A research and care-technology group needs a mobile service robot: a six-axis arm with a gripper on an omnidirectional mecanum platform. It fetches and hands over household objects in labs, showrooms and care rooms. People sit and walk within its reach, so a touch must not hurt, no finger may be trapped in a joint, and no cable may hang where a sleeve can catch it.

It drives through ordinary doors, moves sideways along tables, and notices obstacles on every side. When stopped, the arm must stay where it is. A trapped person must be freed without restarting the drives, and staff must be able to push the robot aside. The rooms are dry and heated. Service is done with hand tools.

| Item | Target or limit |
|---|---|
| Volume | 20 a year |
| Payload at the tool face, arm stretched level | 3 kg |
| Reach, shoulder axis to tool face | at least 700 mm |
| Tool speed at full reach | at least 1 m/s |
| Gripper | objects up to 80 mm wide, at least 40 N |
| Tool face | ISO 9409-1-50-4-M6 |
| Platform footprint | at most 700 x 1,000 mm |
| Mass | at most 80 kg |
| Travel speed | at least 0.6 m/s |
| Floor | one wheel up to 15 mm out of plane with the others; all four keep their grip |
| Running time | 2 h at a mean of 250 W |
| Charging | existing 48 V, 8 A chargers |
| Contact with people | ISO/TS 15066 limits |
| Cost | €40,000 a robot; €30,000 for all tooling |

# The design

## What the stretched arm asks of everything below it

The worst case is the arm stretched level with 3 kg at the tool face. With 290 mm from shoulder to elbow, 335 mm to the wrist and 202 mm to the tool face, the reach is 827 mm. The payload alone gives 3 x 9.81 x 0.827 = 24 N m. With the arm and gripper I estimate 90 N m at the shoulder and 102 N m in motion, still to be tested.

The same moment tries to tip the robot. I budget 61.3 kg: 40 for the platform, 20 for the arm and 1.3 for the gripper. With the payload it weighs 631 N. On a 500 mm track the weight resists with 631 x 0.25 = 158 N m, so it stands.

## Four wheels on an uneven floor

Mecanum wheels steer only while all four press on the floor.

| Option | Result |
|---|---|
| Four rigid wheels | On a 15 mm unevenness one wheel hangs and the robot veers |
| Four sprung wheels | All grip, but the arm sways on the springs as it works |
| One rocking axle, lockable | All grip while driving, and the base is rigid while the arm works |

I take the third. The near axle rocks ±2°, which is 500 x sin 2° = 17 mm across the track.

A free axle has a price. The tipping edge then runs from its pivot to a far wheel, only 118 mm from the centre, and 631 x 0.118 = 74 N m is less than 90. The axle must therefore be locked before the arm reaches out, and the robot drives only with the arm drawn in. With the upper arm upright, no more than the elbow's 45 N m or so is left, plus what braking adds, which is still to be worked out. A closed hydraulic cylinder does this through a 50 mm lever: 3 kN x 0.05 m = 150 N m. Its valve shuts without power, but otherwise only the computer keeps it shut; an interlock with the arm must be added.

Each 140 mm wheel has two rows of nine split rollers, held at their middles. Its gearmotor gives 10 N m at 100 rpm, or 0.73 m/s. Taken as a plain wheel, climbing a 15 mm edge needs 158 N x 0.043 m = 6.8 N m.

## Joints with the cables inside

A solid gearmotor at each joint would be cheaper, but its cables would run outside. I use hollow modules: frameless motor, strain wave reducer, brake and two encoders round a tube with a 13 mm bore. Five 2.2 mm cores side by side take 11.8 mm. Two sizes cover six axes.

| Axis | Needed | Motor gives, at 70 % efficiency | Reducer life rating |
|---|---|---|---|
| Shoulder | 90 N m, 102 in motion | 1.0 x 161 x 0.7 = 113 | 87 |
| Elbow | about 45 N m, with 2.4 kg at the finger tips | 113 | 87 |
| Wrist | about 17 N m, likewise | 0.36 x 101 x 0.7 = 25 | at least 26 |

At 100:1 the large motor would give 71 N m, too little for the shoulder, so it gets 160:1. The shoulder still exceeds the reducer's life rating at 2,000 rpm. The reducer bears a mean of 140 N m, so it carries the load, but with a shorter life at full stretch. A larger reducer would make the shoulder wider and heavier, so the hours left must first be worked out and put to the buyer.

The large brakes hold 1.2 x 161 = 193 N m.

## Links that fold past each other

A fork round each pitch joint needs a second bearing and adds width. I split each joint in its middle plane instead: one link has a round lobe on one side, and the next has its lobe on the other. Opposite its lobe each link ends in a sloping gable, so the neighbour can fold. The running gap between lobes is 3 mm, too narrow for a finger.

Folded to 110° or more, neighbouring links would close to about 10 mm or less, and a finger needs 25 mm by ISO 13854. The ranges therefore end at 90° for the shoulder and 85° for elbow and wrist, with end stops 1.3° beyond. With the upper arm level, its gable's corner lies 137 mm out from the shoulder axis and 83 mm below it, and the nearest edge of the link beneath 80 mm out and 106 mm below. That leaves √(57² + 23²) = 61 mm, and the other two joints leave more.

The frames are open milled angles with ribs. The upper arm also takes twist from a hand held out sideways, so it is a box with a glued and screwed lid.

For soft contact I weigh bare smooth shells against padding. Shells alone spread a blow little, so up to 10 mm of foam covers the broad faces of the links and the hand.

## A gripper with one motor

Two fingers swing on pins 43.5 mm apart, kept in step by two like gears. One 5 N m servo drives a sector at 66:18, which gives 18.3 N m, or 9.2 a finger. At the tip, 182 mm out, that is 50 N. Parallel jaws would need guides and more length. At the tips, about 12° of swing a finger takes an 80 mm object, and 30° is available.

The 3 kg is rated at the tool face. Between the finger tips it falls to 2.4 kg.

## Twenty a year: cut, turn and print

| Pieces | Material | Process |
|---|---|---|
| Chassis tub, battery trays | aluminium 5052-H32, 3 mm | laser, bent, powder coated |
| End plates, axle blocks, link frames | aluminium 6061-T6 | milled |
| Joint housings, drive housings | aluminium 6061-T6 | turned |
| Wheel rims and carriers | aluminium 7075-T6 | turned, milled or broached |
| Roller axles, pivot pin | 42CrMo4 | turned |
| Half rollers | TPU on bronze bushes | moulded |
| Sensor ring | stainless 304, 1.5 mm | laser, bent, polished |
| Gripper gears | steel C45 | hobbed, hardened |
| Shells, foot covers, fingers | PA12 | laser sintered, painted |
| Pads | foam | moulded |

The tooling limit settles the covers. The links need nine different shells, and at an assumed €10,000 a mould, injection moulding would cost three times the whole budget. Sintering needs no mould and allows undercuts, with 3 mm walls. Foam needs only simple moulds, and forearm and wrist share their pads.

Milling asks that each frame open toward the cutter, which is why the upper arm's lid is separate. Bent sheet asks for reliefs beside the sensor ring's feet.

Motors, reducers, bearings, brakes, encoders, batteries, computer, switchgear, locking cylinder and sensors are bought.

## Power, stopping and freeing someone

Two 48 V, 7.5 Ah packs give 720 Wh, or 2.9 h at 250 W. They hang in side trays, low and outside the tub, so they can be changed without opening it.

The stop button acts through a safety relay. The computer brakes first, and 0.3 s later the relay cuts the drives and the brake supply, so every brake closes whatever the software does. After a stop, a held button frees one selected axis, which sinks slowly. A helper must lift it off anyone beneath: at full stretch 90 / 0.827 = 109 N, plus the joint's drag, which has yet to be calculated. Set to the tool axis, it also opens the gripper's brake, which would otherwise keep a hand between the fingers. A key opens the wheel brakes for pushing.

Twelve range sensors stand 30° apart in a twelve-sided ring, 190 mm above the floor. They miss a table top at the arm's height, so higher sensors are needed too. Cores in the arm run from board to board, gripped on both sides of each tube so that twist doesn't reach the plugs.

## Building and reaching it again

1. Screw the end plates to the tub, then fit the axles with their drives and wheels.
2. Raise the electrics from below on one plate.
3. Build and test six joint modules on the bench.
4. Fit top plate, deck and sensor ring.
5. Add links and modules in turn, threading the cables.
6. Fit shells, then pads over their screws. Plug on the gripper and strap in the batteries.

Later, with hand tools, the electrics plate drops out again, a panel in the foot opens to the arm's main plug, and two screws release the gripper. Pads go on with peelable tape, so the shell screws can be reached.

## Check against the brief

| Target | Verdict |
|---|---|
| 3 kg at full reach | Brake suffices by estimate; motor not shown, with 113 N m against an estimated 102, until the arm is weighed; reducer above its life rating; to be tested |
| Reach 700 mm | Met: 827 mm |
| Tool speed 1 m/s | Met: 90°/s x 827 mm = 1.3 m/s |
| Gripper 80 mm, 40 N | Met: 50 N at the tip |
| Tool face | Met: four M6 on 50 mm, recess 31.5 mm |
| Footprint 700 x 1,000 mm | Met: 595 x 860 mm over the wheels; ordinary doors are about 800 mm wide |
| Mass 80 kg | 61 kg budgeted, possibly near 70; to be weighed |
| Travel 0.6 m/s | Met: 0.73 m/s |
| Floor 15 mm | Met: 17 mm of rocking |
| 2 h at 250 W | Met: 2.9 h from full packs |
| 48 V, 8 A charging | Current met: inlet fused at 10 A. The packs need 54.6 V; the buyer must say whether the chargers give it |
| Obstacles, stopping, release | Provided, except toward table tops, but not tested: the arm's release also opens the gripper's brake, though the gripper then drops its load; whether the fingers can then be pushed apart easily is to be tested, like all else in this row |
| No finger trapped | Partly met: at the ends of the ranges 61 mm or more stays open at the gables' corners, against 25 mm for a finger. Further in, the space narrows into the crook where the two lobes cross, and under each gable the groove beside the round lobe still tapers to the 3 mm running gap. Whether the crook can pinch a finger, or the turning lobe draw one in, is to be tested; with under 25 mm left, both places need a soft cover, not yet in the model |
| No hanging cable | Met in the arm; the short leads of wheel drives and batteries run outside to the tub, near the floor |
| ISO/TS 15066 | Missed at full speed: for the chest 280 N / √(25,000 N/m x 10.5 kg) = 0.55 m/s, with foam at most 0.9, against 1.3. A safe speed limit near people must be added, then tested |
| Cost and tooling | Not costed; parts and moulds must be priced before release; served by printed shells, shared pads, two joint sizes and like drive boards |

Three more weak spots remain. The steel end stops have no buffer for a crash at full speed; they need one, unless pins and reducer are shown to bear the blow. The drive housings clear the floor by only 17 mm. The arm can't work outstretched while the robot drives.

design.py (build123d, millimetres) builds the pieces and their assembly, and ends with product, the parts list, where each made piece names the folder of its shop programs. Its other words: bodies: what moves as one, the first standing still; joins: how the copies of a body hold; joints: a tree, each at 0 in the pose drawn; flexible: thin and springy; loops: pins that close a linkage; couples: gears, screws, belts and cables; rolls: how it runs on the floor; cables: drawn only; order: each copy with the way it comes from, and how far; show: about six seconds of the product at work; along: threaded on before the wire is fixed; yearly: how many are made in a year; spec: the ratings, loads, sizes and flows of such a product; drives: what moves each axis; tools: tool points with their payload. Part 1 of 4:

FILE: design.py
"""Padded six-axis service arm with a two-finger gripper, on a platform with four mecanum wheels."""
import math
from functools import cache
from types import SimpleNamespace as Sizes

from build123d import *


X, Y, Z = Vector(1, 0, 0), Vector(0, 1, 0), Vector(0, 0, 1)
STANDING = (Align.CENTER, Align.CENTER, Align.MIN)
HANGING = (Align.CENTER, Align.CENTER, Align.MAX)
SIDES, FLIP = (-1, 1), Rot(180, 0, 0)
PITCH = {2.5: 0.45, 3: 0.5, 4: 0.7, 5: 0.8, 6: 1, 8: 1.25}
CLEAR = {2.5: 2.9, 3: 3.4, 4: 4.5, 5: 5.5, 6: 6.6, 8: 9}
CAP_HEAD = {2.5: (4.5, 2), 3: (5.5, 2.5), 4: (7, 3), 5: (8.5, 4), 6: (10, 5), 8: (13, 6)}  # ISO 4762: head, key
CLINCH = {3: (4.2, 6.3, 1.5), 5: (6.4, 8.7, 2)}  # self-clinching nuts: hole, body, height
CLINCH_SHANK = 0.9
EDGE = 0.5  # lead-in chamfer
PLAY = 0.04  # off a pilot or a glued seat
TIGHT = 0.03  # on a pressed shaft
UNDERSIZE = 0.02  # off the hole for a stop pin or a thin bearing

# Chassis and deck
TUB = Sizes(half_width=165, half_length=278, floor=35, top=145, lip=195, sheet=3, radius=4)
END_PLATE = 12
HATCH = Sizes(opening=(276, 500), plate=(314, 532), corner=12, z=TUB.floor - TUB.sheet)  # the electrics drop out on a plate
HATCH_SCREWS = [(a * x, b * y) for x, y in ((148, 70), (148, 200), (50, 258)) for a in SIDES for b in SIDES]
TRAY = Sizes(width=118, half_length=200, rail=22, back=100, end=105, notch=10, window=(68, 60, 60, 70, 16), lead=80)
TRAY_SCREWS = [(side * 170, z) for side in SIDES for z in (32, 84)]
SERVICE = Sizes(opening=(300, 74), corner=20, z=93)  # behind each tray a hand reaches the fuses and plugs
STRAP = Sizes(wide=25, thick=1.5, slot=4, bend=1)
DECK = Sizes(side=560, corner=100, thick=5, hatch=(140, 130), hatch_corner=40, window=(220, 60, 25), window_at=185)
DECK_TOP = TUB.top + DECK.thick
DECK_SCREWS = [(side * 183, y) for side in SIDES for y in (-145, -55, 55, 145)]
TOP = Sizes(apothem=263, sides=12, thick=8, z=210, cable_bore=96)
POST = Sizes(d=20, span=264, square=(170, 168), length=TOP.z - TOP.thick - DECK_TOP)
# Each facet of the ring stands on a foot of its own, and its top leans on the top plate's edge
RING = Sizes(sheet=1.5, radius=2, high=POST.length + TOP.thick, gap=0.5, play=0.3, foot=(100, 24), relief=2, screw=(30, 16), facets=3)
SONAR = Sizes(d=16, spacing=26, z=40, board=(45, 20, 1.6), length=12, proud=1.5)
STOP = Sizes(at=(52, 215), side=60, base=16, lid=36, corner=9, head=32, mount=22.3, stroke=4, screws=44, recess=(7, 6))

# Axles and wheel drives; a drive's lengths count from the platform's middle plane
TRACK, WHEELBASE, WHEEL_R = 500, 720, 70
BLOCK = Sizes(width=60, high=76, front=48, back=40.5, bore=20, mouth=28, mouth_deep=14, pilot=40, screws=36)
BRACKET = Sizes(width=56, length=40, screws=(36, 40), spigot=(36, 13))
# The pivot pin is keyed to the axle block, and turns in two bushes in the bracket
PIVOT = Sizes(journal=25, bush=(28, 20), play=0.3, key=(6, 63), angle=2)
END_WASHER, THRUST_WASHER = (26, 8.4, 4), (36, 25.2, 1.5)
# A lever on the pin's inner end works a closed hydraulic cylinder, whose stroke ends stop the axle. Its valve is open only while
# the robot drives with the arm drawn in; shut, and so without power, it locks the axle as it stands, with all four wheels down
LEVER = Sizes(hub=36, length=40, arm=50, thick=10, eye=18, pin=8)
LOCK = Sizes(side=36, length=60, middle=62, ears=(84, 5), screws=(72, 22), piston=(25, 14), rod=10, fork=(20, 16, 12), coil=(22, 30, 46))
DRIVE = Sizes(cup_d=96, ring_d=106, tube_d=100, wall=3, neck_d=62, room_d=72, ring=(70, 88), nose=(162, 180), neck=198, lap=2,
              ties=85, face=173, pilot=36, screws=48, leads=(79, 168.5))
DRIVE_PLUGS = {"Motor plug": Sizes(d=9.5, hole=10, root=26, length=34), "Encoder plug": Sizes(d=6.5, hole=7, root=28, length=32)}
GEARMOTOR = Sizes(steps=((56, 46), (68, 70), (62, 120)), shaft=20, tip=279, key=(6, 36))
LEAD_HOLES = [(side * x, z) for side in SIDES for x, z in ((79, 72), (150, 82))]

# Two-row mecanum wheel with split rollers
ROLLER = Sizes(count=9, angle=45, r=12, start=4, end=27, axle=6, bush=10, bush_end=23.7, flange=(14, 2), play=0.2, collar=8, head=(9.4, 0.8))
ROLLER_CIRCLE = WHEEL_R - ROLLER.r
RIM = Sizes(row=22, thick=14, root=45, tip=66, lug=7, recess=3, recess_d=68, screws=52, stagger=8)
CARRIER = Sizes(hub=32, length=60, flange=64, thick=9)  # a flange for each rim

# Arm: lengths between the axes, and for each axis its range, its angle as it stands and its speed
SHOULDER_Z, UPPER_ARM, FOREARM = 515, 290, 335
A1_FACE, A4_FACE, A6_FACE = 130, 196, 190  # output faces, from shoulder, elbow and wrist
AXES = {"A1 base": (170, 0, 90), "A2 shoulder": (90, 0, 90), "A3 elbow": (85, 44, 100),  # folded further, the links would trap a finger
        "A4 forearm": (170, 0, 140), "A5 wrist": (85, -48, 140), "A6 tool": (170, 0, 180)}

# Joint modules in two sizes: z = 0 is the output face and the motor lies toward -z
BIG = Sizes(name="25", m=4, d=110, ring_screws=102, ring_pilot=90, spline=64, spline_d=85, spline_length=10, out_screws=77,
            flange_d=90, front=-44, rim=8, body_d=94, mount_screws=84, length=96, stator=(70, 42, 28), stack=18,
            brake=(50, 13), tooth=8, pin=(8, 22), pin_circle=106, plate=12, screw=30, mount_screw=25, ratio=160, rated=87, peak=200,
            grid=16, blank=(), keepers=(4, 12), spare=(), dowel=8.5)
SMALL = Sizes(name="17", m=3, d=80, ring_screws=74, ring_pilot=64, spline=43, spline_d=60, spline_length=6.5, out_screws=54,
              flange_d=65, front=-36.5, rim=0, body_d=82, mount_screws=74, length=74, stator=(60, 34, 17), stack=10,
              brake=(44, 11), tooth=5.5, pin=(6, 18), pin_circle=76, plate=10, screw=25, mount_screw=20, ratio=100, rated=26, peak=66,
              grid=20, blank=(0, 5, 10, 15), keepers=(2, 12), spare=(3, 7, 8, 13, 17, 18), dowel=10)
# grid: places on the reducer's output circle. It has no hole at the blank ones; keepers hold the flange, and the rest, but for the spare ones, the link.
# rated: the reducer's life figure at 2000 rpm. Size 25 bears a mean of 140 N m, and its motor gives 110 without pause.
FLANGE = Sizes(thick=10, pilot=30, pilot_high=4, lip=2)
BEARING = Sizes(bore=20, d=32, wide=7)  # 6804
TUBE_BEARING = Sizes(bore=15, d=21, wide=4)  # 6702
SHAFT = Sizes(bore=16, wave=22, seal=24, rotor=19.5, flats=18, encoder=18)
# Snap rings without lugs hold the rear bearing against its shoulders, in the housing and on the shaft
HOUSING_RING, SHAFT_RING = Sizes(groove=33, free=28.4, thick=1.5, gap=4), Sizes(groove=19.2, free=22.7, thick=1.2, gap=2)
SNAP_PLAY = 0.1
CABLE_TUBE, TUBE_MOUTHS, TUBE_COLLAR = (TUBE_BEARING.bore, 13), (0.4, 1), (26, 2)
# The motor's plug passes this slot in the rear cover; a slit rubber bush then goes over the leads and fills it
LEAD_SLOT = Sizes(r=27.5, wide=8, angle=30, bush=4, slit=1.6)
COVER = Sizes(flange=3, floor=4.5, pilot=66, pilot_high=3, spigot=3, bore=22, brake_screws=36)
CAP = Sizes(d=62.5, bore=50, room=14, high=16, hub=(25, 19), neck=19.5, notch=(19.5, 25, 4))
ENCODER = Sizes(d=26, thick=6, hub=(24.5, 3.5), screws=((-8, 19), (8, 19)))
BOARD = Sizes(d=64, bore=15, thick=1.6, posts=56, post=6)
# The plugs from board to board lie flat on it, along X: each socket's place, and the length from there to its plug's end
PORTS = {"power in": (0, 23.5, 4.2, 24), "power out": (0, -23.5, 4.2, 24), "bus in": (22.6, 10.8, 3.3, 7), "bus out": (22.6, -10.8, 3.3, 7)}
# A module's own plugs hang under the board, in the cap's notch, so that the wired module passes its seat
OWN_PORTS = {"motor": (-LEAD_SLOT.r, 0), "brake": (-21.8, 0), "motor encoder": (-24.6, 9.2), "joint encoder": (-24.6, -9.2)}
MOTOR_PINS = 3.5  # the pitch of an MR30 plug
GRIP = Sizes(lanes=5, pitch=2.4, bore=1.9)  # clips, saddles and the arm's grommets squeeze each 2.2 core in rubber
CLIP = Sizes(level=10.5, jaw=(14.4, 5), wall=1, back=(4, 9))
SCREW_COUNT, RING_COUNT, DOWEL_D = 8, 12, 3
STOP_BLOCK = Sizes(base=5, gap=3, past=10)  # past: degrees from pin to tooth at the end of a range; they meet 1.3 later
WAVE_KEY = Sizes(size=(3, 6), sunk=1.8, way=1.4)  # DIN 6885, a small section for the hollow shaft
PEDESTAL = Sizes(foot=184, circle=160, foot_thick=10, d=108, bore=98, high=SHOULDER_Z - A1_FACE - BIG.length - TOP.z,
                 window=(70, 46, 12), window_z=41, notch=32)  # A1's board and plugs come out through the window
BASE_PLUG = Sizes(at=(0, -78), neck=22, thread=18, seat=3, grip=9, high=36)  # all the arm's cores end in it
TOOL = Sizes(d=63, back=90, thick=12, recess=31.5, circle=50)  # ISO 9409-1-50-4-M6

# Link frames: the pitch axis is Y, the link runs along +Z and its lobe lies toward +Y
FRAME = Sizes(rib=5.5, corner=11, boss_x=20, upper_boss_x=28)  # the upper arm's bosses stand clear of its stop pins
WRIST_OUT = 41  # A5's output face, from the middle plane
SHOULDER_FRAME = Sizes(y=BIG.length / 2, thick=12, eye=48, half_width=48, foot=(A1_FACE - 12, A1_FACE), foot_r=48, rib=(24, 20), window=88)
UPPER_FRAME = Sizes(y=BIG.length / 2, thick=18, eye=49, half_width=44, waist=(78, 6), floor=4, edge=18, saddles=(59, 50), lid=2, screws=(65, 108, 151, 194, 237))
ELBOW_FRAME = Sizes(y=BIG.length / 2, thick=12, eye=46, half_width=36, foot=(A4_FACE - SMALL.length - 10, A4_FACE - SMALL.length), foot_r=42, rib=(58, 28), window=74)
FOREARM_FRAME = Sizes(y=SMALL.length - WRIST_OUT, thick=10, eye=42, half_width=36, foot=(FOREARM - A4_FACE - 10, FOREARM - A4_FACE), foot_r=37, rib=(46, 16), window=98)
WRIST_FRAME = Sizes(y=WRIST_OUT, thick=10, eye=37, half_width=36, foot=(A6_FACE - SMALL.length - 10, A6_FACE - SMALL.length), foot_r=42, rib=(46, 28), window=62)

# Skins. A row is a half section: place along the link, half width, height over the middle plane, fullness.
# gable: the roof line opposite the lobe; pad: lobe radius, half width at the neck, start of the collar; eye and gate: the opening for module and frame.
# relief: how far the running gap reaches along the link, so that two lobes stay apart when the joint is folded onto its stop.
ROUND = 0.552  # the fullness of a circle
WALL, PAD, PAD_SIDE, SEAM, PAD_MARGIN = 3, 10, 6, 1.5, 5
SHOULDER_SKIN = Sizes(rows=((0, 78, 102, 0.92), (15, 77, 102, 0.92), (32, 73, 101, 0.91), (50, 67, 99, 0.88), (68, 66, 96, 0.83), (87, 71, 93, 0.75),
                            (106, 80, 89, 0.64), (125, 85, 87, 0.57), (144, 86, 86, ROUND)),
                      gable=((16, 81), (42, 89), (88, 134)), pad=(58, 52, 118), collar=0, eye=58, gate=49.5, relief=116, seat=60, bosses=(62, 96))
UPPER_SKIN = Sizes(rows=((0, 78, 102, 0.92), (15, 77, 102, 0.92), (32, 72, 101, 0.91), (50, 63, 99, 0.88), (69, 60, 95, 0.83), (88, 64, 90, 0.75),
                         (107, 73, 86, 0.65), (126, 81, 84, 0.58), (144.6, 83, 83, ROUND)),
                   gable=((16, 81), (40, 90), (85, 139)), pad=(58, 48, 126), collar=0, eye=58, gate=45.5, relief=124, seat=66, bosses=(54, 70))
ELBOW_SKIN = Sizes(rows=((0, 78, 102, 0.92), (15, 77, 102, 0.92), (32, 72, 101, 0.91), (50, 63, 99, 0.88), (70, 60, 96, 0.83), (92, 65, 91, 0.75),
                         (115, 74, 85, 0.65), (138, 77, 80, 0.58), (161, 76, 77, 0.56), (184, 75, 75, ROUND)),
                   gable=((16, 81), (40, 90), (77, 130)), pad=(58, 48, 156), collar=156, eye=58, gate=37.5, relief=132, seat=60, bosses=(62, 94))
WRIST_SKIN = Sizes(rows=((0, 71, 96, 0.92), (14, 70, 96, 0.92), (30, 65, 95, 0.91), (47, 58, 93, 0.88), (66, 56, 89, 0.82), (86, 61, 84, 0.73),
                         (107, 69, 78, 0.63), (128, 72, 74, 0.57), (149, 73, 73, ROUND)),
                   gable=((14, 74), (37, 83), (75, 124)), pad=(53, 44, 122), collar=0, eye=45, gate=37.5, relief=117, seat=51, bosses=(52, 78))
FOREARM_SKIN = Sizes(**{**vars(WRIST_SKIN), "seat": 43})
ELBOW_COVER = Sizes(at=(24, 116), size=(42, 18), seam=1.2, deep=1)  # a flush oval cover, printed in one with its shell
FOREARM_VENT = Sizes(d=5, y=66, angle=20)  # in the lobe's crown
BOSS = Sizes(d=14, pocket=8.5, floor=4)
TAB = Sizes(inset=19, back=10, wide=10, lobe=14, gable=5)  # joins a link's two shells
# The foot's rows: height, radius, and the depth of its near half, which has a flat for the white panel
FOOT = Sizes(rows=((0, 157, 152), (32, 152, 145), (66, 138, 127), (100, 118, 104), (132, 98, 91), (158, 88, 88)), flat=105, panel=(109, 90), tabs=((133, 36), (118, 68)))

# Gripper: z = 0 is the tool flange's face, and the fingers swing about Y
HAND_SKIN = Sizes(rows=((-51, 73, 73, ROUND), (-33, 71, 71, 0.56), (-15, 70, 69, 0.58), (5, 75, 74, 0.63), (27, 79, 79, 0.68), (49, 78, 79, 0.7),
                        (71, 72, 74, 0.72), (92, 63, 63, 0.74), (110, 54, 49, 0.75), (122, 47, 35, 0.76)),
                  pad=(43, 62, -18), slot=(27, 96), guard=47, key=9.5, bosses=((-31, 43), (31, 43)))
GEAR = Sizes(module=1.5, teeth=29, wide=8, backlash=0.1)  # keeps the fingers in step
SECTOR = Sizes(module=1.25, teeth=66, pinion=18, mesh=238, cut=11)  # mesh: the way to the servo; cut: the teeth that it has
HAND = Sizes(base=(76, 48, 18), cheek=8, pivot=(GEAR.module * GEAR.teeth / 2, 88), pin=8, sleeve=18, collar=22, flats=14, swing=(-0.5, 30))
COUPLING = Sizes(thick=10, pilot=4, plug=16)  # stays on the tool flange; the gripper comes off it whole
GUARD = Sizes(r=24.5, wall=2, gap=0.8, low=-17, palm=13, boss=(7.4, 17.5))  # from the pivots
FINGER_BUSH = (10, HAND.pin + PLAY, 12)
SERVO = Sizes(d=44, length=37, shaft=10, screws=32, reach=SECTOR.module * (SECTOR.teeth + SECTOR.pinion) / 2)
FINGER = Sizes(wide=24, hub=14, back=((14, 0), (19, 48), (-3, 178)), face=((-16, 182), (-4, 42)), pad=4)

# Electrics in the tub and its side trays: width, length, height, and place
BATTERY = Sizes(size=(96, 360, 62), at=(62, 0), feet=(60, 300), foot=8)
UNITS = {"Computer": Sizes(size=(130, 120, 48), at=[(-70, -85)], screws=(100, 90)),
         "Converter": Sizes(size=(110, 60, 28), at=[(-70, 40)], screws=(90, 40)),
         "Braking resistor": Sizes(size=(110, 40, 20), at=[(-70, 125)], screws=(94, 24)),
         "Safety relay": Sizes(size=(100, 75, 23), at=[(82, -110)], screws=(80, 55)),
         "Contactor": Sizes(size=(44, 50, 52), at=[(52, -35), (112, -35)], screws=(30, 36)),
         "Precharge unit": Sizes(size=(54, 34, 30), at=[(108, 14)], screws=(40, 20)),
         "Terminal block": Sizes(size=(66, 34, 40), at=[(38, 14)], screws=(52, 20)),
         "Charge guard": Sizes(size=(70, 40, 26), at=[(0, 215)], screws=(56, 26)),
         "Wheel brake relay": Sizes(size=(70, 36, 24), at=[(0, -180)], screws=(56, 22))}
POWER_BOARD = Sizes(size=(120, 110), corner=3, at=(72, 95), screws=((-54, -50), (-54, 50), (-54, 9), (18, -50), (18, 50), (44, -11)))
POWER_PORTS = {"battery": (-38, -10), "upper arm": (22, -38), "lower arm": (22, -20), "near wheels": (22, -2), "far wheels": (22, 16), "resistor": (22, 34)}
FUSE_PEGS = {name: (-0.6, y) for name, (x, y) in POWER_PORTS.items() if x > 0}
WHEEL_BOARDS, STANDOFF = (100, 190), 18
# In the tub's left wall: y, z and neck
PANEL = {"Charge socket": (238, 108, 16), "Antenna": (-238, 108, 16)}
# On the top plate behind the foot, beside the stop button: x, y and neck
CONTROLS = {"Main switch": (-20, 182, 22), "Reset button": (-20, 218, 16), "Axis selector": (-66, 174, 22), "Wheel release key": (-62, 214, 16),
            "Arm release button": (-116, 184, 22)}
NECK, PANEL_NUT = 24, 4  # lengths behind the panel


def circle(d, count, start=0.0):
    """Points spaced evenly on a circle."""
    return [(d / 2 * math.cos(a), d / 2 * math.sin(a)) for k in range(count) for a in [math.radians(start + 360 * k / count)]]


def corners(width, depth):
    return [(a * width / 2, b * depth / 2) for a in SIDES for b in SIDES]


def place(origin=(0, 0, 0), z=Z, x=None):
    return Location(Plane(origin, x_dir=x, z_dir=z))


def holes(points, z, way, d, depth, on=Location(), kind="drill", blind=False, sink=0, counter=None):
    """Holes that start at height z of the frame `on` and run up (1) or down (-1). kind: drill, tap or ream."""
    plane = Plane(on)
    return [Sizes(at=plane.from_local_coords((*p, z)), along=plane.z_dir * way, d=d, depth=depth, kind=kind, blind=blind, sink=sink, counter=counter) for p in points]


def tapped(points, z, way, m, depth, on=Location(), blind=True):
    return holes(points, z, way, m, depth, on, "tap", blind)


def pin_pair(points, d, depth, room):
    """Holes for two dowels: the first locates, and the second only clocks."""
    return holes(points[:1], 0, 1, d, depth, kind="ream") + holes(points[1:], 0, 1, d + room, depth)


def run_out(hole):
    """How far the drill goes on under a blind thread or reamed hole."""
    return 2.5 * PITCH[hole.d] if hole.kind == "tap" else 1 if hole.kind == "ream" else 0


def drill_size(hole):
    return round((hole.d - (PITCH[hole.d] if hole.kind == "tap" else 0.2 if hole.kind == "ream" else 0)) * 20) / 20


def every(groups):
    return [hole for group in vars(groups).values() for hole in group]


def drill(groups):
    """Cuts a piece's holes in the part being built."""
    tools = []
    for hole in every(groups):
        mouth = hole.counter or (hole.d, 0)
        outline = [(0, 0), (max(hole.sink, mouth[0]) / 2, 0)]
        if hole.counter:
            outline += [(mouth[0] / 2, mouth[1]), (hole.d / 2, mouth[1])]
        elif hole.sink:
            outline += [(hole.d / 2, (hole.sink - hole.d) / 2)]
        outline += [(hole.d / 2, hole.depth)]
        if hole.blind and run_out(hole):
            outline += [(drill_size(hole) / 2, hole.depth), (drill_size(hole) / 2, hole.depth + run_out(hole))]
        tools.append(place(hole.at, hole.along) * turned([*outline, (0, outline[-1][1])]))
    add(tools, mode=Mode.SUBTRACT)


def broken(profile):
    """The corners (r, z) of a turned profile; a third number breaks that corner with a chamfer."""
    points = []
    for k, (r, z, *size) in enumerate(profile):
        for other in (profile[k - 1], profile[(k + 1) % len(profile)]) if size else ():
            share = size[0] / math.dist((r, z), other[:2])
            points.append((r + (other[0] - r) * share, z + (other[1] - z) * share))
        points += [] if size else [(r, z)]
    return points


def turned(profile, groups=None):
    with BuildPart() as piece:
        with BuildSketch(Plane.XZ):
            with BuildLine():
                Polyline(*broken(profile), close=True)
            make_face()
        revolve(axis=Axis.Z)
        if groups:
            drill(groups)
    return piece.part


def ring(d, bore, low, high, edge=0.3):
    return [(r, z, edge) if edge else (r, z) for r, z in ((bore / 2, low), (d / 2, low), (d / 2, high), (bore / 2, high))]


def snap_ring(kind, wide):
    """A snap ring without its gap, or its groove, standing on z = 0."""
    return turned(ring(max(kind.groove, kind.free), min(kind.groove, kind.free), 0, wide, 0))


def strip(points, sheet, radius):
    """The section of a bent sheet about its middle line."""
    with BuildSketch() as section:
        with BuildLine():
            FilletPolyline(*points, radius=radius + sheet / 2)
        trace(line_width=sheet)
    return section.sketch


# ---------------------------------------------------------------- Chassis and deck

STANDOFF_HOLE, GROMMET_HOLE, GROMMET_BORE = 4.2, 16, 12.4
END_Y = TUB.half_length - END_PLATE / 2
END_FLOOR_SCREWS, END_WALL_SCREWS = (-110, -50, 50, 110), (65, 118)
FLOOR_TOP = TUB.floor + TUB.sheet
UNIT_SCREWS = [(x + u, y + v) for unit in UNITS.values() for x, y in unit.at for u, v in corners(*unit.screws)]
# The wheels' boards lie face down, with their motor sockets up and outward
WHEEL_BOARD_PLACES = [Pos(x, y, HATCH.z + STANDOFF + BOARD.thick) * Rot(0, 0, 180 * (x > 0)) * FLIP for x, y in corners(*(2 * v for v in WHEEL_BOARDS))]
BOARD_SCREWS = ([tuple((at * Pos(*p)).position)[:2] for at in WHEEL_BOARD_PLACES for p in circle(BOARD.posts, 3)]
                + [(POWER_BOARD.at[0] + u, POWER_BOARD.at[1] + v) for u, v in POWER_BOARD.screws])


def wall_holes(points, d, sides=SIDES):
    return [hole for side in sides for hole in holes(points, side * TUB.half_width, -side, d, TUB.sheet, Location(Plane.YZ))]


TUB_HOLES = Sizes(floor=holes([(x, side * END_Y) for side in SIDES for x in END_FLOOR_SCREWS], TUB.floor, 1, CLEAR[5], TUB.sheet),
                  walls=wall_holes([(side * END_Y, z) for side in SIDES for z in END_WALL_SCREWS], CLEAR[5]),
                  trays=wall_holes([(y, TUB.floor + z) for y, z in TRAY_SCREWS], CLINCH[5][0]),
                  panel=[hole for y, z, d in PANEL.values() for hole in wall_holes([(y, z)], d + 0.3, [-1])],
                  hatch=holes(HATCH_SCREWS, TUB.floor, 1, CLINCH[5][0], TUB.sheet),
                  deck=holes(DECK_SCREWS, TUB.top - TUB.sheet, 1, CLEAR[6], TUB.sheet))


def make_chassis_tub():
    half = TUB.sheet / 2
    line = [(TUB.half_width - half, TUB.floor + half), (TUB.half_width - half, TUB.top - half), (TUB.lip, TUB.top - half)]
    with BuildPart() as tub:
        extrude(Plane.XZ * strip([(-x, z) for x, z in line[::-1]] + line, TUB.sheet, TUB.radius), TUB.half_length, both=True)
        with BuildSketch():
            RectangleRounded(*HATCH.opening, HATCH.corner)
        extrude(amount=TUB.top, mode=Mode.SUBTRACT)
        with BuildSketch(Plane.YZ), Locations((0, SERVICE.z)):
            RectangleRounded(*SERVICE.opening, SERVICE.corner)
        extrude(amount=TUB.lip, both=True, mode=Mode.SUBTRACT)
        drill(TUB_HOLES)
    return tub.part


HATCH_HOLES = Sizes(tub=holes(HATCH_SCREWS, 0, 1, CLEAR[5], TUB.sheet), units=holes(UNIT_SCREWS, 0, 1, CLEAR[4], TUB.sheet),
                    standoffs=holes(BOARD_SCREWS, 0, 1, STANDOFF_HOLE, TUB.sheet))


def make_electrics_plate():
    with BuildPart() as plate:
        with BuildSketch():
            RectangleRounded(*HATCH.plate, HATCH.corner)
        extrude(amount=TUB.sheet)
        drill(HATCH_HOLES)
    return plate.part


# The end plate lies in XY, y up from the floor, with its outer face at z = 0
END_HALF = TUB.half_width - TUB.sheet
END_HOLES = Sizes(bracket=holes([(x, WHEEL_R + y) for x, y in corners(*BRACKET.screws)], -END_PLATE, 1, CLEAR[8], END_PLATE),
                  pivot=holes([(0, WHEEL_R)], 0, -1, BRACKET.spigot[0], END_PLATE, kind="ream", sink=BRACKET.spigot[0] + 1),
                  lock=tapped(corners(*LOCK.screws), -END_PLATE, 1, 5, 8.5, Pos(LOCK.middle, WHEEL_R + LEVER.arm)),
                  leads=holes(LEAD_HOLES, 0, -1, GROMMET_HOLE, END_PLATE),
                  floor=tapped([(x, -END_PLATE / 2) for x in END_FLOOR_SCREWS], -FLOOR_TOP, -1, 5, 12, Location(Plane.XZ)),
                  walls=[hole for side in SIDES for hole in tapped([(y, -END_PLATE / 2) for y in END_WALL_SCREWS], side * END_HALF, -side, 5, 12, Location(Plane.YZ))])


def make_end_plate():
    with BuildPart() as plate:
        with BuildSketch() as outline:
            with Locations((0, (FLOOR_TOP + TUB.top) / 2)):
                Rectangle(2 * END_HALF, TUB.top - FLOOR_TOP)
            fillet(outline.vertices().group_by(Axis.Y)[0], TUB.radius + 2)
        extrude(amount=-END_PLATE)
        drill(END_HOLES)
    return plate.part


TRAY_HOLES = Sizes(tub=holes(TRAY_SCREWS, TUB.sheet, -1, CLEAR[5], TUB.sheet, Location(Plane.YZ)),
                   lead=holes([(0, TRAY.lead)], TUB.sheet, -1, GROMMET_HOLE, TUB.sheet, Location(Plane.YZ)),
                   battery=holes(corners(*BATTERY.feet), 0, 1, BATTERY.foot + 1, TUB.sheet, Pos(*BATTERY.at)))
STRAP_SLOTS = [(BATTERY.at[0], side * (BATTERY.size[1] + STRAP.thick) / 2) for side in SIDES]


def make_battery_tray():
    half, end = TUB.sheet / 2, TRAY.half_length - TUB.sheet / 2
    across = strip([(half, TRAY.back), (half, half), (TRAY.width - half, half), (TRAY.width - half, TRAY.rail)], TUB.sheet, TUB.radius)
    along = strip([(-end, TRAY.end), (-end, half), (end, half), (end, TRAY.end)], TUB.sheet, TUB.radius)
    with BuildPart() as tray:
        extrude(Plane.XZ * across, TRAY.half_length - TRAY.notch, both=True)
        extrude(Plane.YZ.offset(TRAY.width / 2) * along, TRAY.width / 2 - TRAY.notch, both=True)
        with BuildSketch(Plane.XZ), Locations(TRAY.window[:2]):
            RectangleRounded(*TRAY.window[2:])
        extrude(amount=TRAY.half_length, both=True, mode=Mode.SUBTRACT)
        with BuildSketch(), Locations(*STRAP_SLOTS):
            SlotCenterToCenter(STRAP.wide, STRAP.slot)
        extrude(amount=TUB.sheet, mode=Mode.SUBTRACT)
        drill(TRAY_HOLES)
    return tray.part


FOOT_TABS = [(a * x, b * y) for x, y in FOOT.tabs for a in SIDES for b in SIDES]
POSTS = circle(POST.span, 2) + corners(*POST.square)
RING_SCREWS = [(TOP.apothem - RING.screw[1], side * RING.screw[0]) for side in SIDES]
DECK_HOLES = Sizes(nuts=holes(DECK_SCREWS, DECK.thick, -1, CLINCH[5][0], DECK.thick), posts=holes(POSTS, 0, 1, CLEAR[8], DECK.thick),
                   ring=[hole for k in range(TOP.sides) for hole in holes(RING_SCREWS, 0, 1, CLEAR[3], DECK.thick, Rot(0, 0, 360 / TOP.sides * (k - 1)))],
                   driver=holes(FOOT_TABS, 0, 1, 10, DECK.thick))  # to reach the foot covers' screws


def make_deck():
    with BuildPart() as deck:
        with BuildSketch():
            RectangleRounded(DECK.side, DECK.side, DECK.corner)
            RectangleRounded(*DECK.hatch, DECK.hatch_corner, mode=Mode.SUBTRACT)
            with Locations(*circle(2 * DECK.window_at, 2, 90)):
                RectangleRounded(*DECK.window, mode=Mode.SUBTRACT)  # for the leads of controls and sensors
        extrude(amount=DECK.thick)
        drill(DECK_HOLES)
    return deck.part


POST_PROFILE = [(0, 0), (POST.d / 2, 0, EDGE), (POST.d / 2, POST.length, EDGE), (0, POST.length)]
POST_HOLES = Sizes(low=tapped([(0, 0)], 0, 1, 8, 18), high=tapped([(0, 0)], POST.length, -1, 8, 18))


def make_deck_post():
    return turned(POST_PROFILE, POST_HOLES)


TOP_HOLES = Sizes(posts=holes(POSTS, TOP.thick, -1, CLEAR[8], TOP.thick, sink=17.9),
                  pedestal=holes(circle(PEDESTAL.circle, 4, 45), 0, 1, CLEAR[8], TOP.thick),
                  dowels=holes(circle(PEDESTAL.circle, 2), TOP.thick, -1, 8, TOP.thick, kind="ream"),
                  foot=holes(FOOT_TABS, 0, 1, 4, TOP.thick),
                  stop=holes(corners(STOP.screws, STOP.screws)[::3], 0, 1, CLEAR[4], TOP.thick, Pos(*STOP.at)),
                  lead=holes([STOP.at], 0, 1, 12, TOP.thick), socket=holes([BASE_PLUG.at], 0, 1, BASE_PLUG.neck + 0.3, TOP.thick),
                  controls=[hole for x, y, d in CONTROLS.values() for hole in holes([(x, y)], 0, 1, d + 0.3, TOP.thick)])


def make_top_plate():
    with BuildPart() as plate:
        with BuildSketch() as outline:
            RegularPolygon(TOP.apothem - RING.sheet - RING.play, TOP.sides, major_radius=False, rotation=180 / TOP.sides)
            fillet(outline.vertices(), RING.radius + RING.sheet)
            Circle(TOP.cable_bore / 2, mode=Mode.SUBTRACT)
        extrude(amount=TOP.thick)
        drill(TOP_HOLES)
    return plate.part


FACET_TURNS = [Rot(0, 0, 360 / TOP.sides * k) for k in (-1, 0, 1)]
FACETS = [turn * place((TOP.apothem, 0, SONAR.z), X, Y) for turn in FACET_TURNS]
RING_HOLES = Sizes(foot=[hole for turn in FACET_TURNS for hole in holes(RING_SCREWS, RING.sheet, -1, CLINCH[3][0], RING.sheet, turn)],
                   sonar=[hole for facet in FACETS for hole in holes(circle(SONAR.spacing, 2), 0, -1, SONAR.d + 0.2, RING.sheet, facet)])


def make_sensor_ring_segment():
    half, step = RING.sheet / 2, 360 / TOP.sides
    middle = TOP.apothem - half
    line = [Vector(p) for p in circle(2 * middle / math.cos(math.radians(step / 2)), TOP.sides, -1.5 * step)[:RING.facets + 1]]
    line[0], line[-1] = (a + (b - a).normalized() * RING.gap for a, b in (line[:2], line[:-3:-1]))
    bend = RING.radius + RING.sheet + 1
    foot = Plane.XZ * strip([(TOP.apothem - RING.foot[1], half), (middle, half), (middle, bend)], RING.sheet, RING.radius)
    with BuildPart() as segment:
        extrude(strip(line, RING.sheet, RING.radius), RING.high, dir=Z)
        for turn in FACET_TURNS:
            with Locations(turn * Pos(middle, 0)):
                Box(2 * RING.sheet, RING.foot[0] + 2 * RING.relief, bend, align=STANDING, mode=Mode.SUBTRACT)
            extrude(turn * foot, RING.foot[0] / 2, both=True)
        drill(RING_HOLES)
    return segment.part


# ---------------------------------------------------------------- Axles: Z is the pivot, pointing away from the chassis, and Y is up

BLOCK_AT = WHEELBASE / 2 - TUB.half_length
MOUTH_FLOOR = BLOCK_AT + BLOCK.front - BLOCK.mouth_deep
JOURNAL_ENDS = (-BRACKET.spigot[1] - THRUST_WASHER[2] - PIVOT.play, BLOCK_AT - BLOCK.back)
LEVER_AT = JOURNAL_ENDS[0] - LEVER.length / 2
KEY_SUNK, KEYWAY = 3.5, BLOCK.bore / 2 + 2.8  # DIN 6885 for a shaft of 20
BRACKET_HOLES = Sizes(screws=tapped(corners(*BRACKET.screws), 0, 1, 8, 21),
                      pivot=holes([(0, 0)], BRACKET.length, -1, PIVOT.bush[0], BRACKET.length + BRACKET.spigot[1], kind="ream", sink=PIVOT.bush[0] + 1),
                      mouth=holes([(0, 0)], -BRACKET.spigot[1], 1, PIVOT.bush[0], 1, sink=PIVOT.bush[0] + 1))
SPACER = Sizes(length=BLOCK_AT - BLOCK.back, spigot=3)
SPACER_HOLES = Sizes(screws=holes(corners(*BRACKET.screws), 0, 1, CLEAR[8], SPACER.length))
BLOCK_SIDES = [place((0, 0, 0), side * X, -Z) for side in SIDES]
BLOCK_HOLES = Sizes(pivot=holes([(0, 0)], -BLOCK.back, 1, BLOCK.bore, BLOCK.back + BLOCK.front - BLOCK.mouth_deep, kind="ream", sink=BLOCK.bore + 1),
                    mouth=holes([(0, 0)], BLOCK.front, -1, BLOCK.mouth, BLOCK.mouth_deep, blind=True),
                    bolts=tapped(corners(*BRACKET.screws), -BLOCK.back, 1, 8, 14),
                    pilots=[hole for side in BLOCK_SIDES for hole in holes([(0, 0)], BLOCK.width / 2, -1, BLOCK.pilot, 3, side, blind=True, sink=BLOCK.pilot + 1)],
                    screws=[hole for side in BLOCK_SIDES for hole in tapped(corners(BLOCK.screws, BLOCK.screws), BLOCK.width / 2, -1, 6, 13, side)])


def make_pivot_bracket():
    with BuildPart() as bracket:
        with BuildSketch():
            RectangleRounded(BRACKET.width, BLOCK.high, 3)
        extrude(amount=BRACKET.length)
        Cylinder((BRACKET.spigot[0] - 2 * PLAY) / 2, BRACKET.spigot[1], align=HANGING)
        drill(BRACKET_HOLES)
    return bracket.part


def make_axle_spacer():
    with BuildPart() as spacer:
        with BuildSketch():
            RectangleRounded(BRACKET.width, BLOCK.high, 3)
        extrude(amount=SPACER.length)
        for d, z in ((BRACKET.spigot[0], 0), (BLOCK.bore, SPACER.length)):
            with Locations((0, 0, z)):
                Cylinder((d - 2 * PLAY) / 2, 2 * SPACER.spigot)
        drill(SPACER_HOLES)
    return spacer.part


def keyway(length):
    """Cuts the way for a key through a bore of 20 in the part being built."""
    Box(KEYWAY, PIVOT.key[0], length, align=(Align.MIN, Align.CENTER, Align.CENTER), mode=Mode.SUBTRACT)


def make_axle_block():
    with BuildPart() as block:
        with BuildSketch(Plane.YZ), Locations((0, (BLOCK.front - BLOCK.back) / 2)):
            RectangleRounded(BLOCK.high, BLOCK.front + BLOCK.back, 3)
        extrude(amount=BLOCK.width / 2, both=True)
        drill(BLOCK_HOLES)
        keyway(2 * BLOCK.front)
    return block.part


# Each end is a little short of its hub, so that its screw draws the hub against the journal's shoulder
PIN_ENDS, PIN_SEAT, PIN_JOURNAL = (JOURNAL_ENDS[0] - LEVER.length + EDGE, MOUTH_FLOOR - EDGE), (BLOCK.bore - PLAY / 2) / 2, (PIVOT.journal - PLAY) / 2
PIVOT_PROFILE = [(0, PIN_ENDS[0]), (PIN_SEAT, PIN_ENDS[0], 1), (PIN_SEAT, JOURNAL_ENDS[0]), (PIN_JOURNAL, JOURNAL_ENDS[0], 0.3),
                 (PIN_JOURNAL, JOURNAL_ENDS[1], 0.3), (PIN_SEAT, JOURNAL_ENDS[1]), (PIN_SEAT, PIN_ENDS[1], 1), (0, PIN_ENDS[1])]
PIVOT_HOLES = Sizes(inner=tapped([(0, 0)], PIN_ENDS[0], 1, 8, 19), outer=tapped([(0, 0)], PIN_ENDS[1], -1, 8, 19))
PIVOT_KEYS = [(Pos(BLOCK.bore / 2 - KEY_SUNK, 0, z), size) for z, size in ((LEVER_AT, GEARMOTOR.key), ((JOURNAL_ENDS[1] + MOUTH_FLOOR) / 2, PIVOT.key))]


def make_pivot_pin():
    with BuildPart() as pin:
        add(turned(PIVOT_PROFILE, PIVOT_HOLES))
        add([at * parallel_key(*size) for at, size in PIVOT_KEYS], mode=Mode.SUBTRACT)
    return pin.part


LEVER_HOLES = Sizes(bore=holes([(0, 0)], LEVER.length / 2, -1, BLOCK.bore, LEVER.length, kind="ream", sink=BLOCK.bore + 1),
                    eye=holes([(0, LEVER.arm)], LEVER.thick / 2, -1, LEVER.pin + 0.1, LEVER.thick))  # its play takes up the arc's rise of 0.03


def make_lock_lever():
    with BuildPart() as lever:
        with BuildSketch():
            slope = math.degrees(math.asin((LEVER.hub - LEVER.eye) / 2 / LEVER.arm))
            (x0, y0), (x1, y1) = (circle(d, 1, slope)[0] for d in (LEVER.hub, LEVER.eye))
            Polygon((x0, y0), (x1, LEVER.arm + y1), (-x1, LEVER.arm + y1), (-x0, y0), align=None)
            with Locations((0, LEVER.arm)):
                Circle(LEVER.eye / 2)
        extrude(amount=LEVER.thick / 2, both=True)
        Cylinder(LEVER.hub / 2, LEVER.length)
        drill(LEVER_HOLES)
        keyway(LEVER.length)
    return lever.part


# The lock's cylinder and rod lie along Z from the lever's eye, and X points to the end plate
LOCK_FOOT, LOCK_STROKE = -END_PLATE - LEVER_AT, round(LEVER.arm * math.tan(math.radians(PIVOT.angle)), 2)
LOCK_HOLES = Sizes(ears=holes([(y, LOCK.middle + z) for z, y in corners(*LOCK.screws)], LOCK_FOOT - LOCK.ears[1], 1, CLEAR[5], LOCK.ears[1], Location(Plane.YZ)))
FORK_HOLES = Sizes(pin=holes([(0, 0)], -LOCK.fork[0] / 2, 1, LEVER.pin, LOCK.fork[0], Location(Plane.YZ), "ream"))


def piston_rod(play=0, stroke=0):
    """The through rod with its piston, or the room that they run in."""
    rod, piston, half, tail = LOCK.rod / 2 + play, LOCK.piston[0] / 2 + play, LOCK.piston[1] / 2 + stroke, LOCK.middle + LOCK.length / 2 - 6 + 2 * stroke
    return turned([(0, LOCK.fork[2]), (rod, LOCK.fork[2]), (rod, LOCK.middle - half), (piston, LOCK.middle - half), (piston, LOCK.middle + half),
                   (rod, LOCK.middle + half), (rod, tail), (0, tail)])


def make_lock_cylinder():
    d, length, at = LOCK.coil
    with BuildPart() as cylinder:
        with Locations((LOCK_FOOT, 0, LOCK.middle)):
            for thick, long in ((LOCK_FOOT + LOCK.side / 2, LOCK.length), LOCK.ears[::-1]):
                Box(thick, LOCK.side, long, align=(Align.MAX, Align.CENTER, Align.CENTER))
        with Locations(place((0, LOCK.side / 2, at), Y)):
            Cylinder(d / 2, length, align=STANDING)
        add(piston_rod(PLAY, LOCK_STROKE), mode=Mode.SUBTRACT)
        drill(LOCK_HOLES)
    return cylinder.part


def make_lock_rod():
    wide, high, throat = LOCK.fork
    with BuildPart() as rod:
        with Locations((0, 0, -LEVER.eye / 2)):
            Box(wide, high, LEVER.eye / 2 + throat + 5, align=STANDING)
            Box(LEVER.thick + 1, high, LEVER.eye / 2 + throat, align=STANDING, mode=Mode.SUBTRACT)
        add(piston_rod())
        drill(FORK_HOLES)
    return rod.part


# ---------------------------------------------------------------- Wheel drives: Z runs out along the axle, and X toward the chassis

TIES = circle(DRIVE.ties, 4, 45)
CUP_FOOT, CUP_END = BLOCK.width / 2, DRIVE.ring[0] + DRIVE.lap
CUP_PROFILE = [(10, CUP_FOOT - 2.5, EDGE), ((BLOCK.pilot - PLAY) / 2, CUP_FOOT - 2.5, EDGE), ((BLOCK.pilot - PLAY) / 2, CUP_FOOT), ((DRIVE.cup_d - PLAY) / 2, CUP_FOOT, 2),
               ((DRIVE.cup_d - PLAY) / 2, CUP_END, EDGE), (DRIVE.room_d / 2, CUP_END, EDGE), (DRIVE.room_d / 2, CUP_FOOT + 6), (10, CUP_FOOT + 6)]
CUP_HOLES = Sizes(block=holes(corners(BLOCK.screws, BLOCK.screws), CUP_FOOT + 6, -1, CLEAR[6], 6), ties=tapped(TIES, CUP_END, -1, 5, 12))
DRIVE_RING_PROFILE = [(DRIVE.room_d / 2, CUP_END), (DRIVE.cup_d / 2, CUP_END), (DRIVE.cup_d / 2, DRIVE.ring[0], 0.3), (DRIVE.ring_d / 2, DRIVE.ring[0], 1),
                      (DRIVE.ring_d / 2, DRIVE.ring[1], 1), (DRIVE.tube_d / 2, DRIVE.ring[1], 0.3), (DRIVE.tube_d / 2, DRIVE.ring[1] - DRIVE.lap),
                      (DRIVE.room_d / 2, DRIVE.ring[1] - DRIVE.lap)]
DRIVE_RING_HOLES = Sizes(ties=holes(TIES, DRIVE.ring[1] - DRIVE.lap, -1, CLEAR[5], DRIVE.ring[1] - DRIVE.lap - CUP_END),
                         lead=holes([(0, DRIVE.leads[0])], DRIVE.ring_d / 2, -1, DRIVE_PLUGS["Motor plug"].hole, 18, Location(Plane.YZ)))
DRIVE_TUBE_PROFILE = ring(DRIVE.tube_d - 2 * PLAY, DRIVE.tube_d - 2 * DRIVE.wall, DRIVE.ring[1] - DRIVE.lap, DRIVE.nose[0] + DRIVE.lap, EDGE)
NOSE_PROFILE = [(DRIVE.pilot / 2, DRIVE.face, EDGE), (DRIVE.room_d / 2, DRIVE.face), (DRIVE.room_d / 2, DRIVE.nose[0] + DRIVE.lap),
                (DRIVE.tube_d / 2, DRIVE.nose[0] + DRIVE.lap), (DRIVE.tube_d / 2, DRIVE.nose[0], 0.3), (DRIVE.ring_d / 2, DRIVE.nose[0], 1),
                (DRIVE.ring_d / 2, DRIVE.nose[1], 3), (DRIVE.neck_d / 2, DRIVE.nose[1], 3), (DRIVE.neck_d / 2, DRIVE.neck, 1), (DRIVE.pilot / 2, DRIVE.neck, EDGE)]
NOSE_HOLES = Sizes(ties=holes(TIES, DRIVE.nose[1], -1, CLEAR[5], DRIVE.nose[1] - DRIVE.nose[0] - DRIVE.lap, counter=(9.5, 8)),
                   motor=holes(circle(DRIVE.screws, 4), DRIVE.neck, -1, CLEAR[5], DRIVE.neck - DRIVE.face, counter=(9.5, 5)),
                   lead=holes([(0, DRIVE.leads[1])], DRIVE.ring_d / 2, -1, DRIVE_PLUGS["Encoder plug"].hole, 18, Location(Plane.YZ)))


def make_drive_cup():
    return turned(CUP_PROFILE, CUP_HOLES)


def make_drive_ring():
    return turned(DRIVE_RING_PROFILE, DRIVE_RING_HOLES)


def make_drive_tube():
    return turned(DRIVE_TUBE_PROFILE)


def make_drive_nose():
    return turned(NOSE_PROFILE, NOSE_HOLES)


GEARMOTOR_HOLES = Sizes(flange=tapped(circle(DRIVE.screws, 4), DRIVE.face, -1, 5, 12))
GEARMOTOR_SOCKETS = [hole for plug, z in zip(DRIVE_PLUGS.values(), DRIVE.leads) for hole in holes([(0, z)], plug.root, 1, plug.d, plug.length, Location(Plane.YZ))]
GEARMOTOR_SHAFT_HOLES = Sizes(end=tapped([(0, 0)], GEARMOTOR.tip, -1, 8, 20))


def make_wheel_gearmotor():
    (brake, back), (motor, middle), (gear, front) = GEARMOTOR.steps
    bore, pilot = GEARMOTOR.shaft / 2 + 2.55, (DRIVE.pilot - PLAY) / 2
    return turned([(0, back), (brake / 2, back, 2), (brake / 2, middle), (motor / 2, middle, 1), (motor / 2, front, 1), (gear / 2, front), (gear / 2, DRIVE.face, 1),
                   (pilot, DRIVE.face), (pilot, DRIVE.neck, EDGE), (bore, DRIVE.neck), (bore, DRIVE.face - 15), (0, DRIVE.face - 15)],
                  Sizes(**vars(GEARMOTOR_HOLES), sockets=GEARMOTOR_SOCKETS))


def parallel_key(width, length):
    """DIN 6885 A, lying along Z on its underside at x = 0."""
    with BuildPart() as key:
        with BuildSketch(Plane.YZ):
            SlotOverall(length, width, rotation=90)
        extrude(amount=width)
    return key.part


WHEEL_KEY_AT = Pos(GEARMOTOR.shaft / 2 - KEY_SUNK, 0, TRACK / 2)


def make_wheel_gearmotor_shaft():
    r, shoulder = GEARMOTOR.shaft / 2, (TRACK - CARRIER.length) / 2
    with BuildPart() as shaft:
        add(turned([(0, DRIVE.face - 15), (r + 2.5, DRIVE.face - 15), (r + 2.5, shoulder), (r, shoulder), (r, GEARMOTOR.tip, 1), (0, GEARMOTOR.tip)], GEARMOTOR_SHAFT_HOLES))
        add(WHEEL_KEY_AT * parallel_key(*GEARMOTOR.key), mode=Mode.SUBTRACT)
    return shaft.part


# ---------------------------------------------------------------- Mecanum wheels

RIM_SEAT = RIM.row - RIM.thick / 2
CARRIER_PROFILE = [(GEARMOTOR.shaft / 2, -CARRIER.length / 2, EDGE), (CARRIER.hub / 2 - PLAY, -CARRIER.length / 2, EDGE), (CARRIER.hub / 2 - PLAY, -RIM_SEAT),
                   (CARRIER.flange / 2, -RIM_SEAT, EDGE)]
CARRIER_PROFILE += [(r, -z, *edge) for r, z, *edge in CARRIER_PROFILE[::-1]]
CARRIER_WAIST = Sizes(d=CARRIER.hub, low=CARRIER.thick - RIM_SEAT, wide=2 * (RIM_SEAT - CARRIER.thick))
CARRIER_SIDES = {"outer": Location(), "inner": Rot(0, 0, 60) * FLIP}
CARRIER_HOLES = Sizes(**{row: tapped(circle(RIM.screws, 3), RIM_SEAT, -1, 5, CARRIER.thick, side, False) for row, side in CARRIER_SIDES.items()})


def make_wheel_carrier():
    with BuildPart() as carrier:
        add(turned(CARRIER_PROFILE, CARRIER_HOLES))
        add(turned(ring(CARRIER.flange, CARRIER_WAIST.d, CARRIER_WAIST.low, -CARRIER_WAIST.low, 0)), mode=Mode.SUBTRACT)
        keyway(CARRIER.length)
    return carrier.part


RIM_PROFILE = [(CARRIER.hub / 2, -RIM.thick / 2, EDGE), (RIM.tip, -RIM.thick / 2, 4), (RIM.tip, RIM.thick / 2, 4), (RIM.recess_d / 2, RIM.thick / 2, EDGE),
               (RIM.recess_d / 2, RIM.thick / 2 - RIM.recess), (CARRIER.hub / 2, RIM.thick / 2 - RIM.recess, EDGE)]


def lugs(hand):
    """The rollers' frames on a rim; Z is the roller's axis."""
    return [Rot(0, 0, 360 * k / ROLLER.count) * Pos(ROLLER_CIRCLE, 0, 0) * Rot(-hand * ROLLER.angle, 0, 0) for k in range(ROLLER.count)]


def rim_phase(hand):
    """The angle from a lug to a screw, which staggers a wheel's two rows."""
    return hand * (180 / ROLLER.count - RIM.stagger) / 2


def rim_holes(hand):
    return Sizes(screws=holes(circle(RIM.screws, 3, rim_phase(hand)), RIM.thick / 2 - RIM.recess, -1, CLEAR[5], RIM.thick - RIM.recess),
                 axles=[hole for lug in lugs(hand) for hole in holes([(0, 0)], RIM.lug / 2, -1, ROLLER.axle, RIM.lug, lug, "ream", sink=ROLLER.collar)])


def rim(hand):
    with BuildPart() as star:
        with BuildSketch():
            RegularPolygon(RIM.root, ROLLER.count, major_radius=False, rotation=180 / ROLLER.count)
        extrude(amount=RIM.thick, both=True)
        with Locations(*lugs(hand)):
            Box(2 * (ROLLER_CIRCLE - RIM.root) + 2, 2 * RIM.thick, RIM.lug)
        add(turned(RIM_PROFILE), mode=Mode.INTERSECT)
        drill(rim_holes(hand))
    return star.part


def make_left_rim():
    return rim(-1)


def make_right_rim():
    return rim(1)


AXLE_END, JOURNAL, LAND = ROLLER.bush_end + ROLLER.play, (ROLLER.axle - 0.05) / 2, (ROLLER.axle + TIGHT) / 2
# The axle is pressed in until its collar seats in the lug's countersink
AXLE_PROFILE = [(0, -AXLE_END), (JOURNAL, -AXLE_END, 0.2), (JOURNAL, -RIM.lug / 2), (LAND, 0.3 - RIM.lug / 2), (LAND, (RIM.lug - ROLLER.collar) / 2 + LAND),
                (ROLLER.collar / 2 - 0.3, RIM.lug / 2 - 0.3), (ROLLER.collar / 2 - 0.3, RIM.lug / 2), (JOURNAL, RIM.lug / 2), (JOURNAL, AXLE_END, 0.2), (0, AXLE_END)]
AXLE_HOLES = Sizes(low=tapped([(0, 0)], -AXLE_END, 1, 4, 7.5), high=tapped([(0, 0)], AXLE_END, -1, 4, 7.5))


def make_roller_axle():
    return turned(AXLE_PROFILE, AXLE_HOLES)


def make_roller_bush():
    """Its flange is buried in the tread, which therefore can't slide off."""
    low, high, r, (flange, thick) = RIM.lug / 2 + ROLLER.play, ROLLER.bush_end, ROLLER.bush / 2, ROLLER.flange
    return turned([(ROLLER.axle / 2, low), (r, low), (r, high - thick), (flange / 2, high - thick), (flange / 2, high), (ROLLER.axle / 2, high)])


def make_half_roller():
    crown = 2 * ROLLER_CIRCLE + ROLLER.r  # keeps the wheel's outline round
    tread = [(ROLLER.r - crown + math.sqrt(crown**2 - z**2), z) for z in (ROLLER.start, (ROLLER.start + ROLLER.end) / 2, ROLLER.end)]
    bore = ROLLER.bush / 2
    with BuildPart() as roller:
        with BuildSketch(Plane.XZ) as section:
            with BuildLine():
                ThreePointArc(*tread)
                Polyline(tread[-1], (bore + 0.3, ROLLER.end), (bore, ROLLER.bush_end), (bore, ROLLER.start), tread[0])
            make_face()
            chamfer(section.vertices().group_by(Axis.Y)[-1].sort_by(Axis.X)[-1], 0.8)
        revolve(axis=Axis.Z)
        add(make_roller_bush(), mode=Mode.SUBTRACT)
    return roller.part


# ---------------------------------------------------------------- Joint modules

OFFSET = 180 / SCREW_COUNT  # a dowel stands between two screws
RING_STEP = 360 / RING_COUNT


def ring_points(j):
    return circle(j.ring_screws, RING_COUNT, RING_STEP / 2)

def grid_points(j, places):
    return [circle(j.out_screws, 1, 360 * k / j.grid)[0] for k in places]


def output_points(j):
    return grid_points(j, [k for k in range(j.grid) if k not in j.blank + j.keepers + j.spare])


def output_dowel(j):
    return grid_points(j, [j.dowel])


def levels(j):
    """Heights of the seats in a joint module."""
    stator, rear, outside = j.front - 5, COVER.flange - j.length, COVER.flange - j.length - COVER.floor
    rotor = stator - (j.stator[2] - j.stack) / 2
    return Sizes(spline=-FLANGE.thick - j.spline_length, race=-FLANGE.thick - j.spline_length - 1, boss=j.front + 12, bearing=j.front - 2, stator=stator, rotor=rotor,
                 brake=rear + j.brake[1], rear=rear, outside=outside, board=outside - CAP.high - BOARD.post)


def housing_profile(j):
    z, pilot, seat = levels(j), (j.ring_pilot - PLAY) / 2, (BEARING.d - UNDERSIZE) / 2  # N7, which stays tight when warm
    skin = [(j.d / 2, j.front, EDGE), (j.d / 2, j.front - j.rim, EDGE), (j.body_d / 2, j.front - j.rim)] if j.rim else [(j.body_d / 2, j.front, EDGE)]
    return [(BEARING.d / 2 - 2, z.bearing), (seat, z.bearing), (seat, z.boss, EDGE), (BEARING.d / 2 + 3, z.boss, EDGE), (BEARING.d / 2 + 3, j.front + 1.5),
            (pilot, j.front + 1.5, 0.3), (pilot, j.front), *skin, (j.body_d / 2, z.rear, EDGE), (j.stator[0] / 2, z.rear, EDGE), (j.stator[0] / 2, z.stator),
            (j.stator[0] / 2 - 2, z.stator), (j.stator[0] / 2 - 2, z.stator + 1), (BEARING.d / 2 - 2, z.stator + 1)]


def housing_groove(j):
    return Sizes(d=HOUSING_RING.groove, low=levels(j).bearing + BEARING.wide, wide=HOUSING_RING.thick + SNAP_PLAY)


def shaft_groove(j):
    wide = SHAFT_RING.thick + SNAP_PLAY
    return Sizes(d=SHAFT_RING.groove, low=levels(j).bearing - wide, wide=wide)


def housing_holes(j):
    rear = levels(j).rear
    return Sizes(reducer=tapped(ring_points(j), j.front, -1, j.m, j.rim or 7.5, blind=not j.rim),
                 mount=tapped(circle(j.mount_screws, SCREW_COUNT, OFFSET), rear, 1, j.m, j.mount_screw - j.plate - COVER.flange + 1.5),
                 keepers=tapped(circle(j.mount_screws, 2, 90), rear, 1, 2.5, 6),
                 dowel=holes(circle(j.mount_screws, 1), rear, 1, DOWEL_D, 5, kind="ream", blind=True))


def cover_profile(j):
    """Its spigot centres it in the housing, and the brake in it."""
    z, spigot, pilot = levels(j), (j.stator[0] - PLAY) / 2, (COVER.pilot - PLAY) / 2
    return [(COVER.bore / 2, z.rear), (j.brake[0] / 2, z.rear), (j.brake[0] / 2, z.rear + COVER.spigot, EDGE), (spigot, z.rear + COVER.spigot, EDGE), (spigot, z.rear),
            (j.body_d / 2, z.rear, 0.3), (j.body_d / 2, -j.length, 0.3), (pilot, -j.length), (pilot, -j.length - COVER.pilot_high, EDGE),
            (CAP.d / 2, -j.length - COVER.pilot_high, 0.3), (CAP.d / 2, z.outside), (COVER.bore / 2, z.outside, EDGE)]


def lead_slot(wide=LEAD_SLOT.wide, further=0):
    """Where the leads of motor and brake pass the rear cover."""
    with BuildSketch() as outline:
        with BuildLine(mode=Mode.PRIVATE) as middle:
            CenterArc((0, 0), LEAD_SLOT.r, 180 - LEAD_SLOT.angle / 2, LEAD_SLOT.angle + further)
        SlotArc(middle.edge(), wide)
    return outline.sketch


def cover_holes(j):
    outside, thick = levels(j).outside, COVER.floor
    return Sizes(mount=holes(circle(j.mount_screws, SCREW_COUNT, OFFSET), -j.length, 1, CLEAR[j.m], COVER.flange),
                 dowel=holes(circle(j.mount_screws, 1), -j.length, 1, DOWEL_D + 0.2, COVER.flange),
                 keepers=holes(circle(j.mount_screws, 2, 90), -j.length, 1, CLEAR[2.5], COVER.flange, sink=5.6),
                 brake=holes(circle(COVER.brake_screws, 3, 30), outside, 1, CLEAR[3], thick),
                 cap=tapped(circle(BOARD.posts, 2, 90), outside, 1, 3, thick + COVER.spigot, blind=False),
                 encoders=tapped(ENCODER.screws, outside, 1, 2.5, thick, blind=False))


# The cap shuts in both encoders, and carries the cable tube's bearing and the board: z = 0 lies on the rear cover
CAP_SHOULDER, CAP_SEAT = CAP.room + TUBE_BEARING.wide, (TUBE_BEARING.d - UNDERSIZE) / 2
CAP_PROFILE = [(CAP.bore / 2, 0, 0.3), (CAP.d / 2 - 0.01, 0, 0.3), (CAP.d / 2 - 0.01, CAP.high, EDGE), (CAP.hub[0] / 2, CAP.high), (CAP.hub[0] / 2, CAP.hub[1], 0.3),
               (CAP.neck / 2, CAP.hub[1]), (CAP.neck / 2, CAP_SHOULDER), (CAP_SEAT, CAP_SHOULDER), (CAP_SEAT, CAP.room, 0.3), (CAP.bore / 2, CAP.room)]
CAP_HOLES = Sizes(cover=holes(circle(BOARD.posts, 2, 90), CAP.high, -1, CLEAR[3], CAP.high), posts=tapped(circle(BOARD.posts, 3), CAP.high, -1, 3, 6))


def make_encoder_cap():
    start, wide, corner = CAP.notch
    with BuildPart() as cap:
        add(turned(CAP_PROFILE, CAP_HOLES))
        with BuildSketch(), Locations((-start, 0)):  # room for the module's own plugs
            RectangleRounded(CAP.d / 2, wide, corner, align=(Align.MAX, Align.CENTER))
        extrude(amount=CAP.high, mode=Mode.SUBTRACT)
    return cap.part
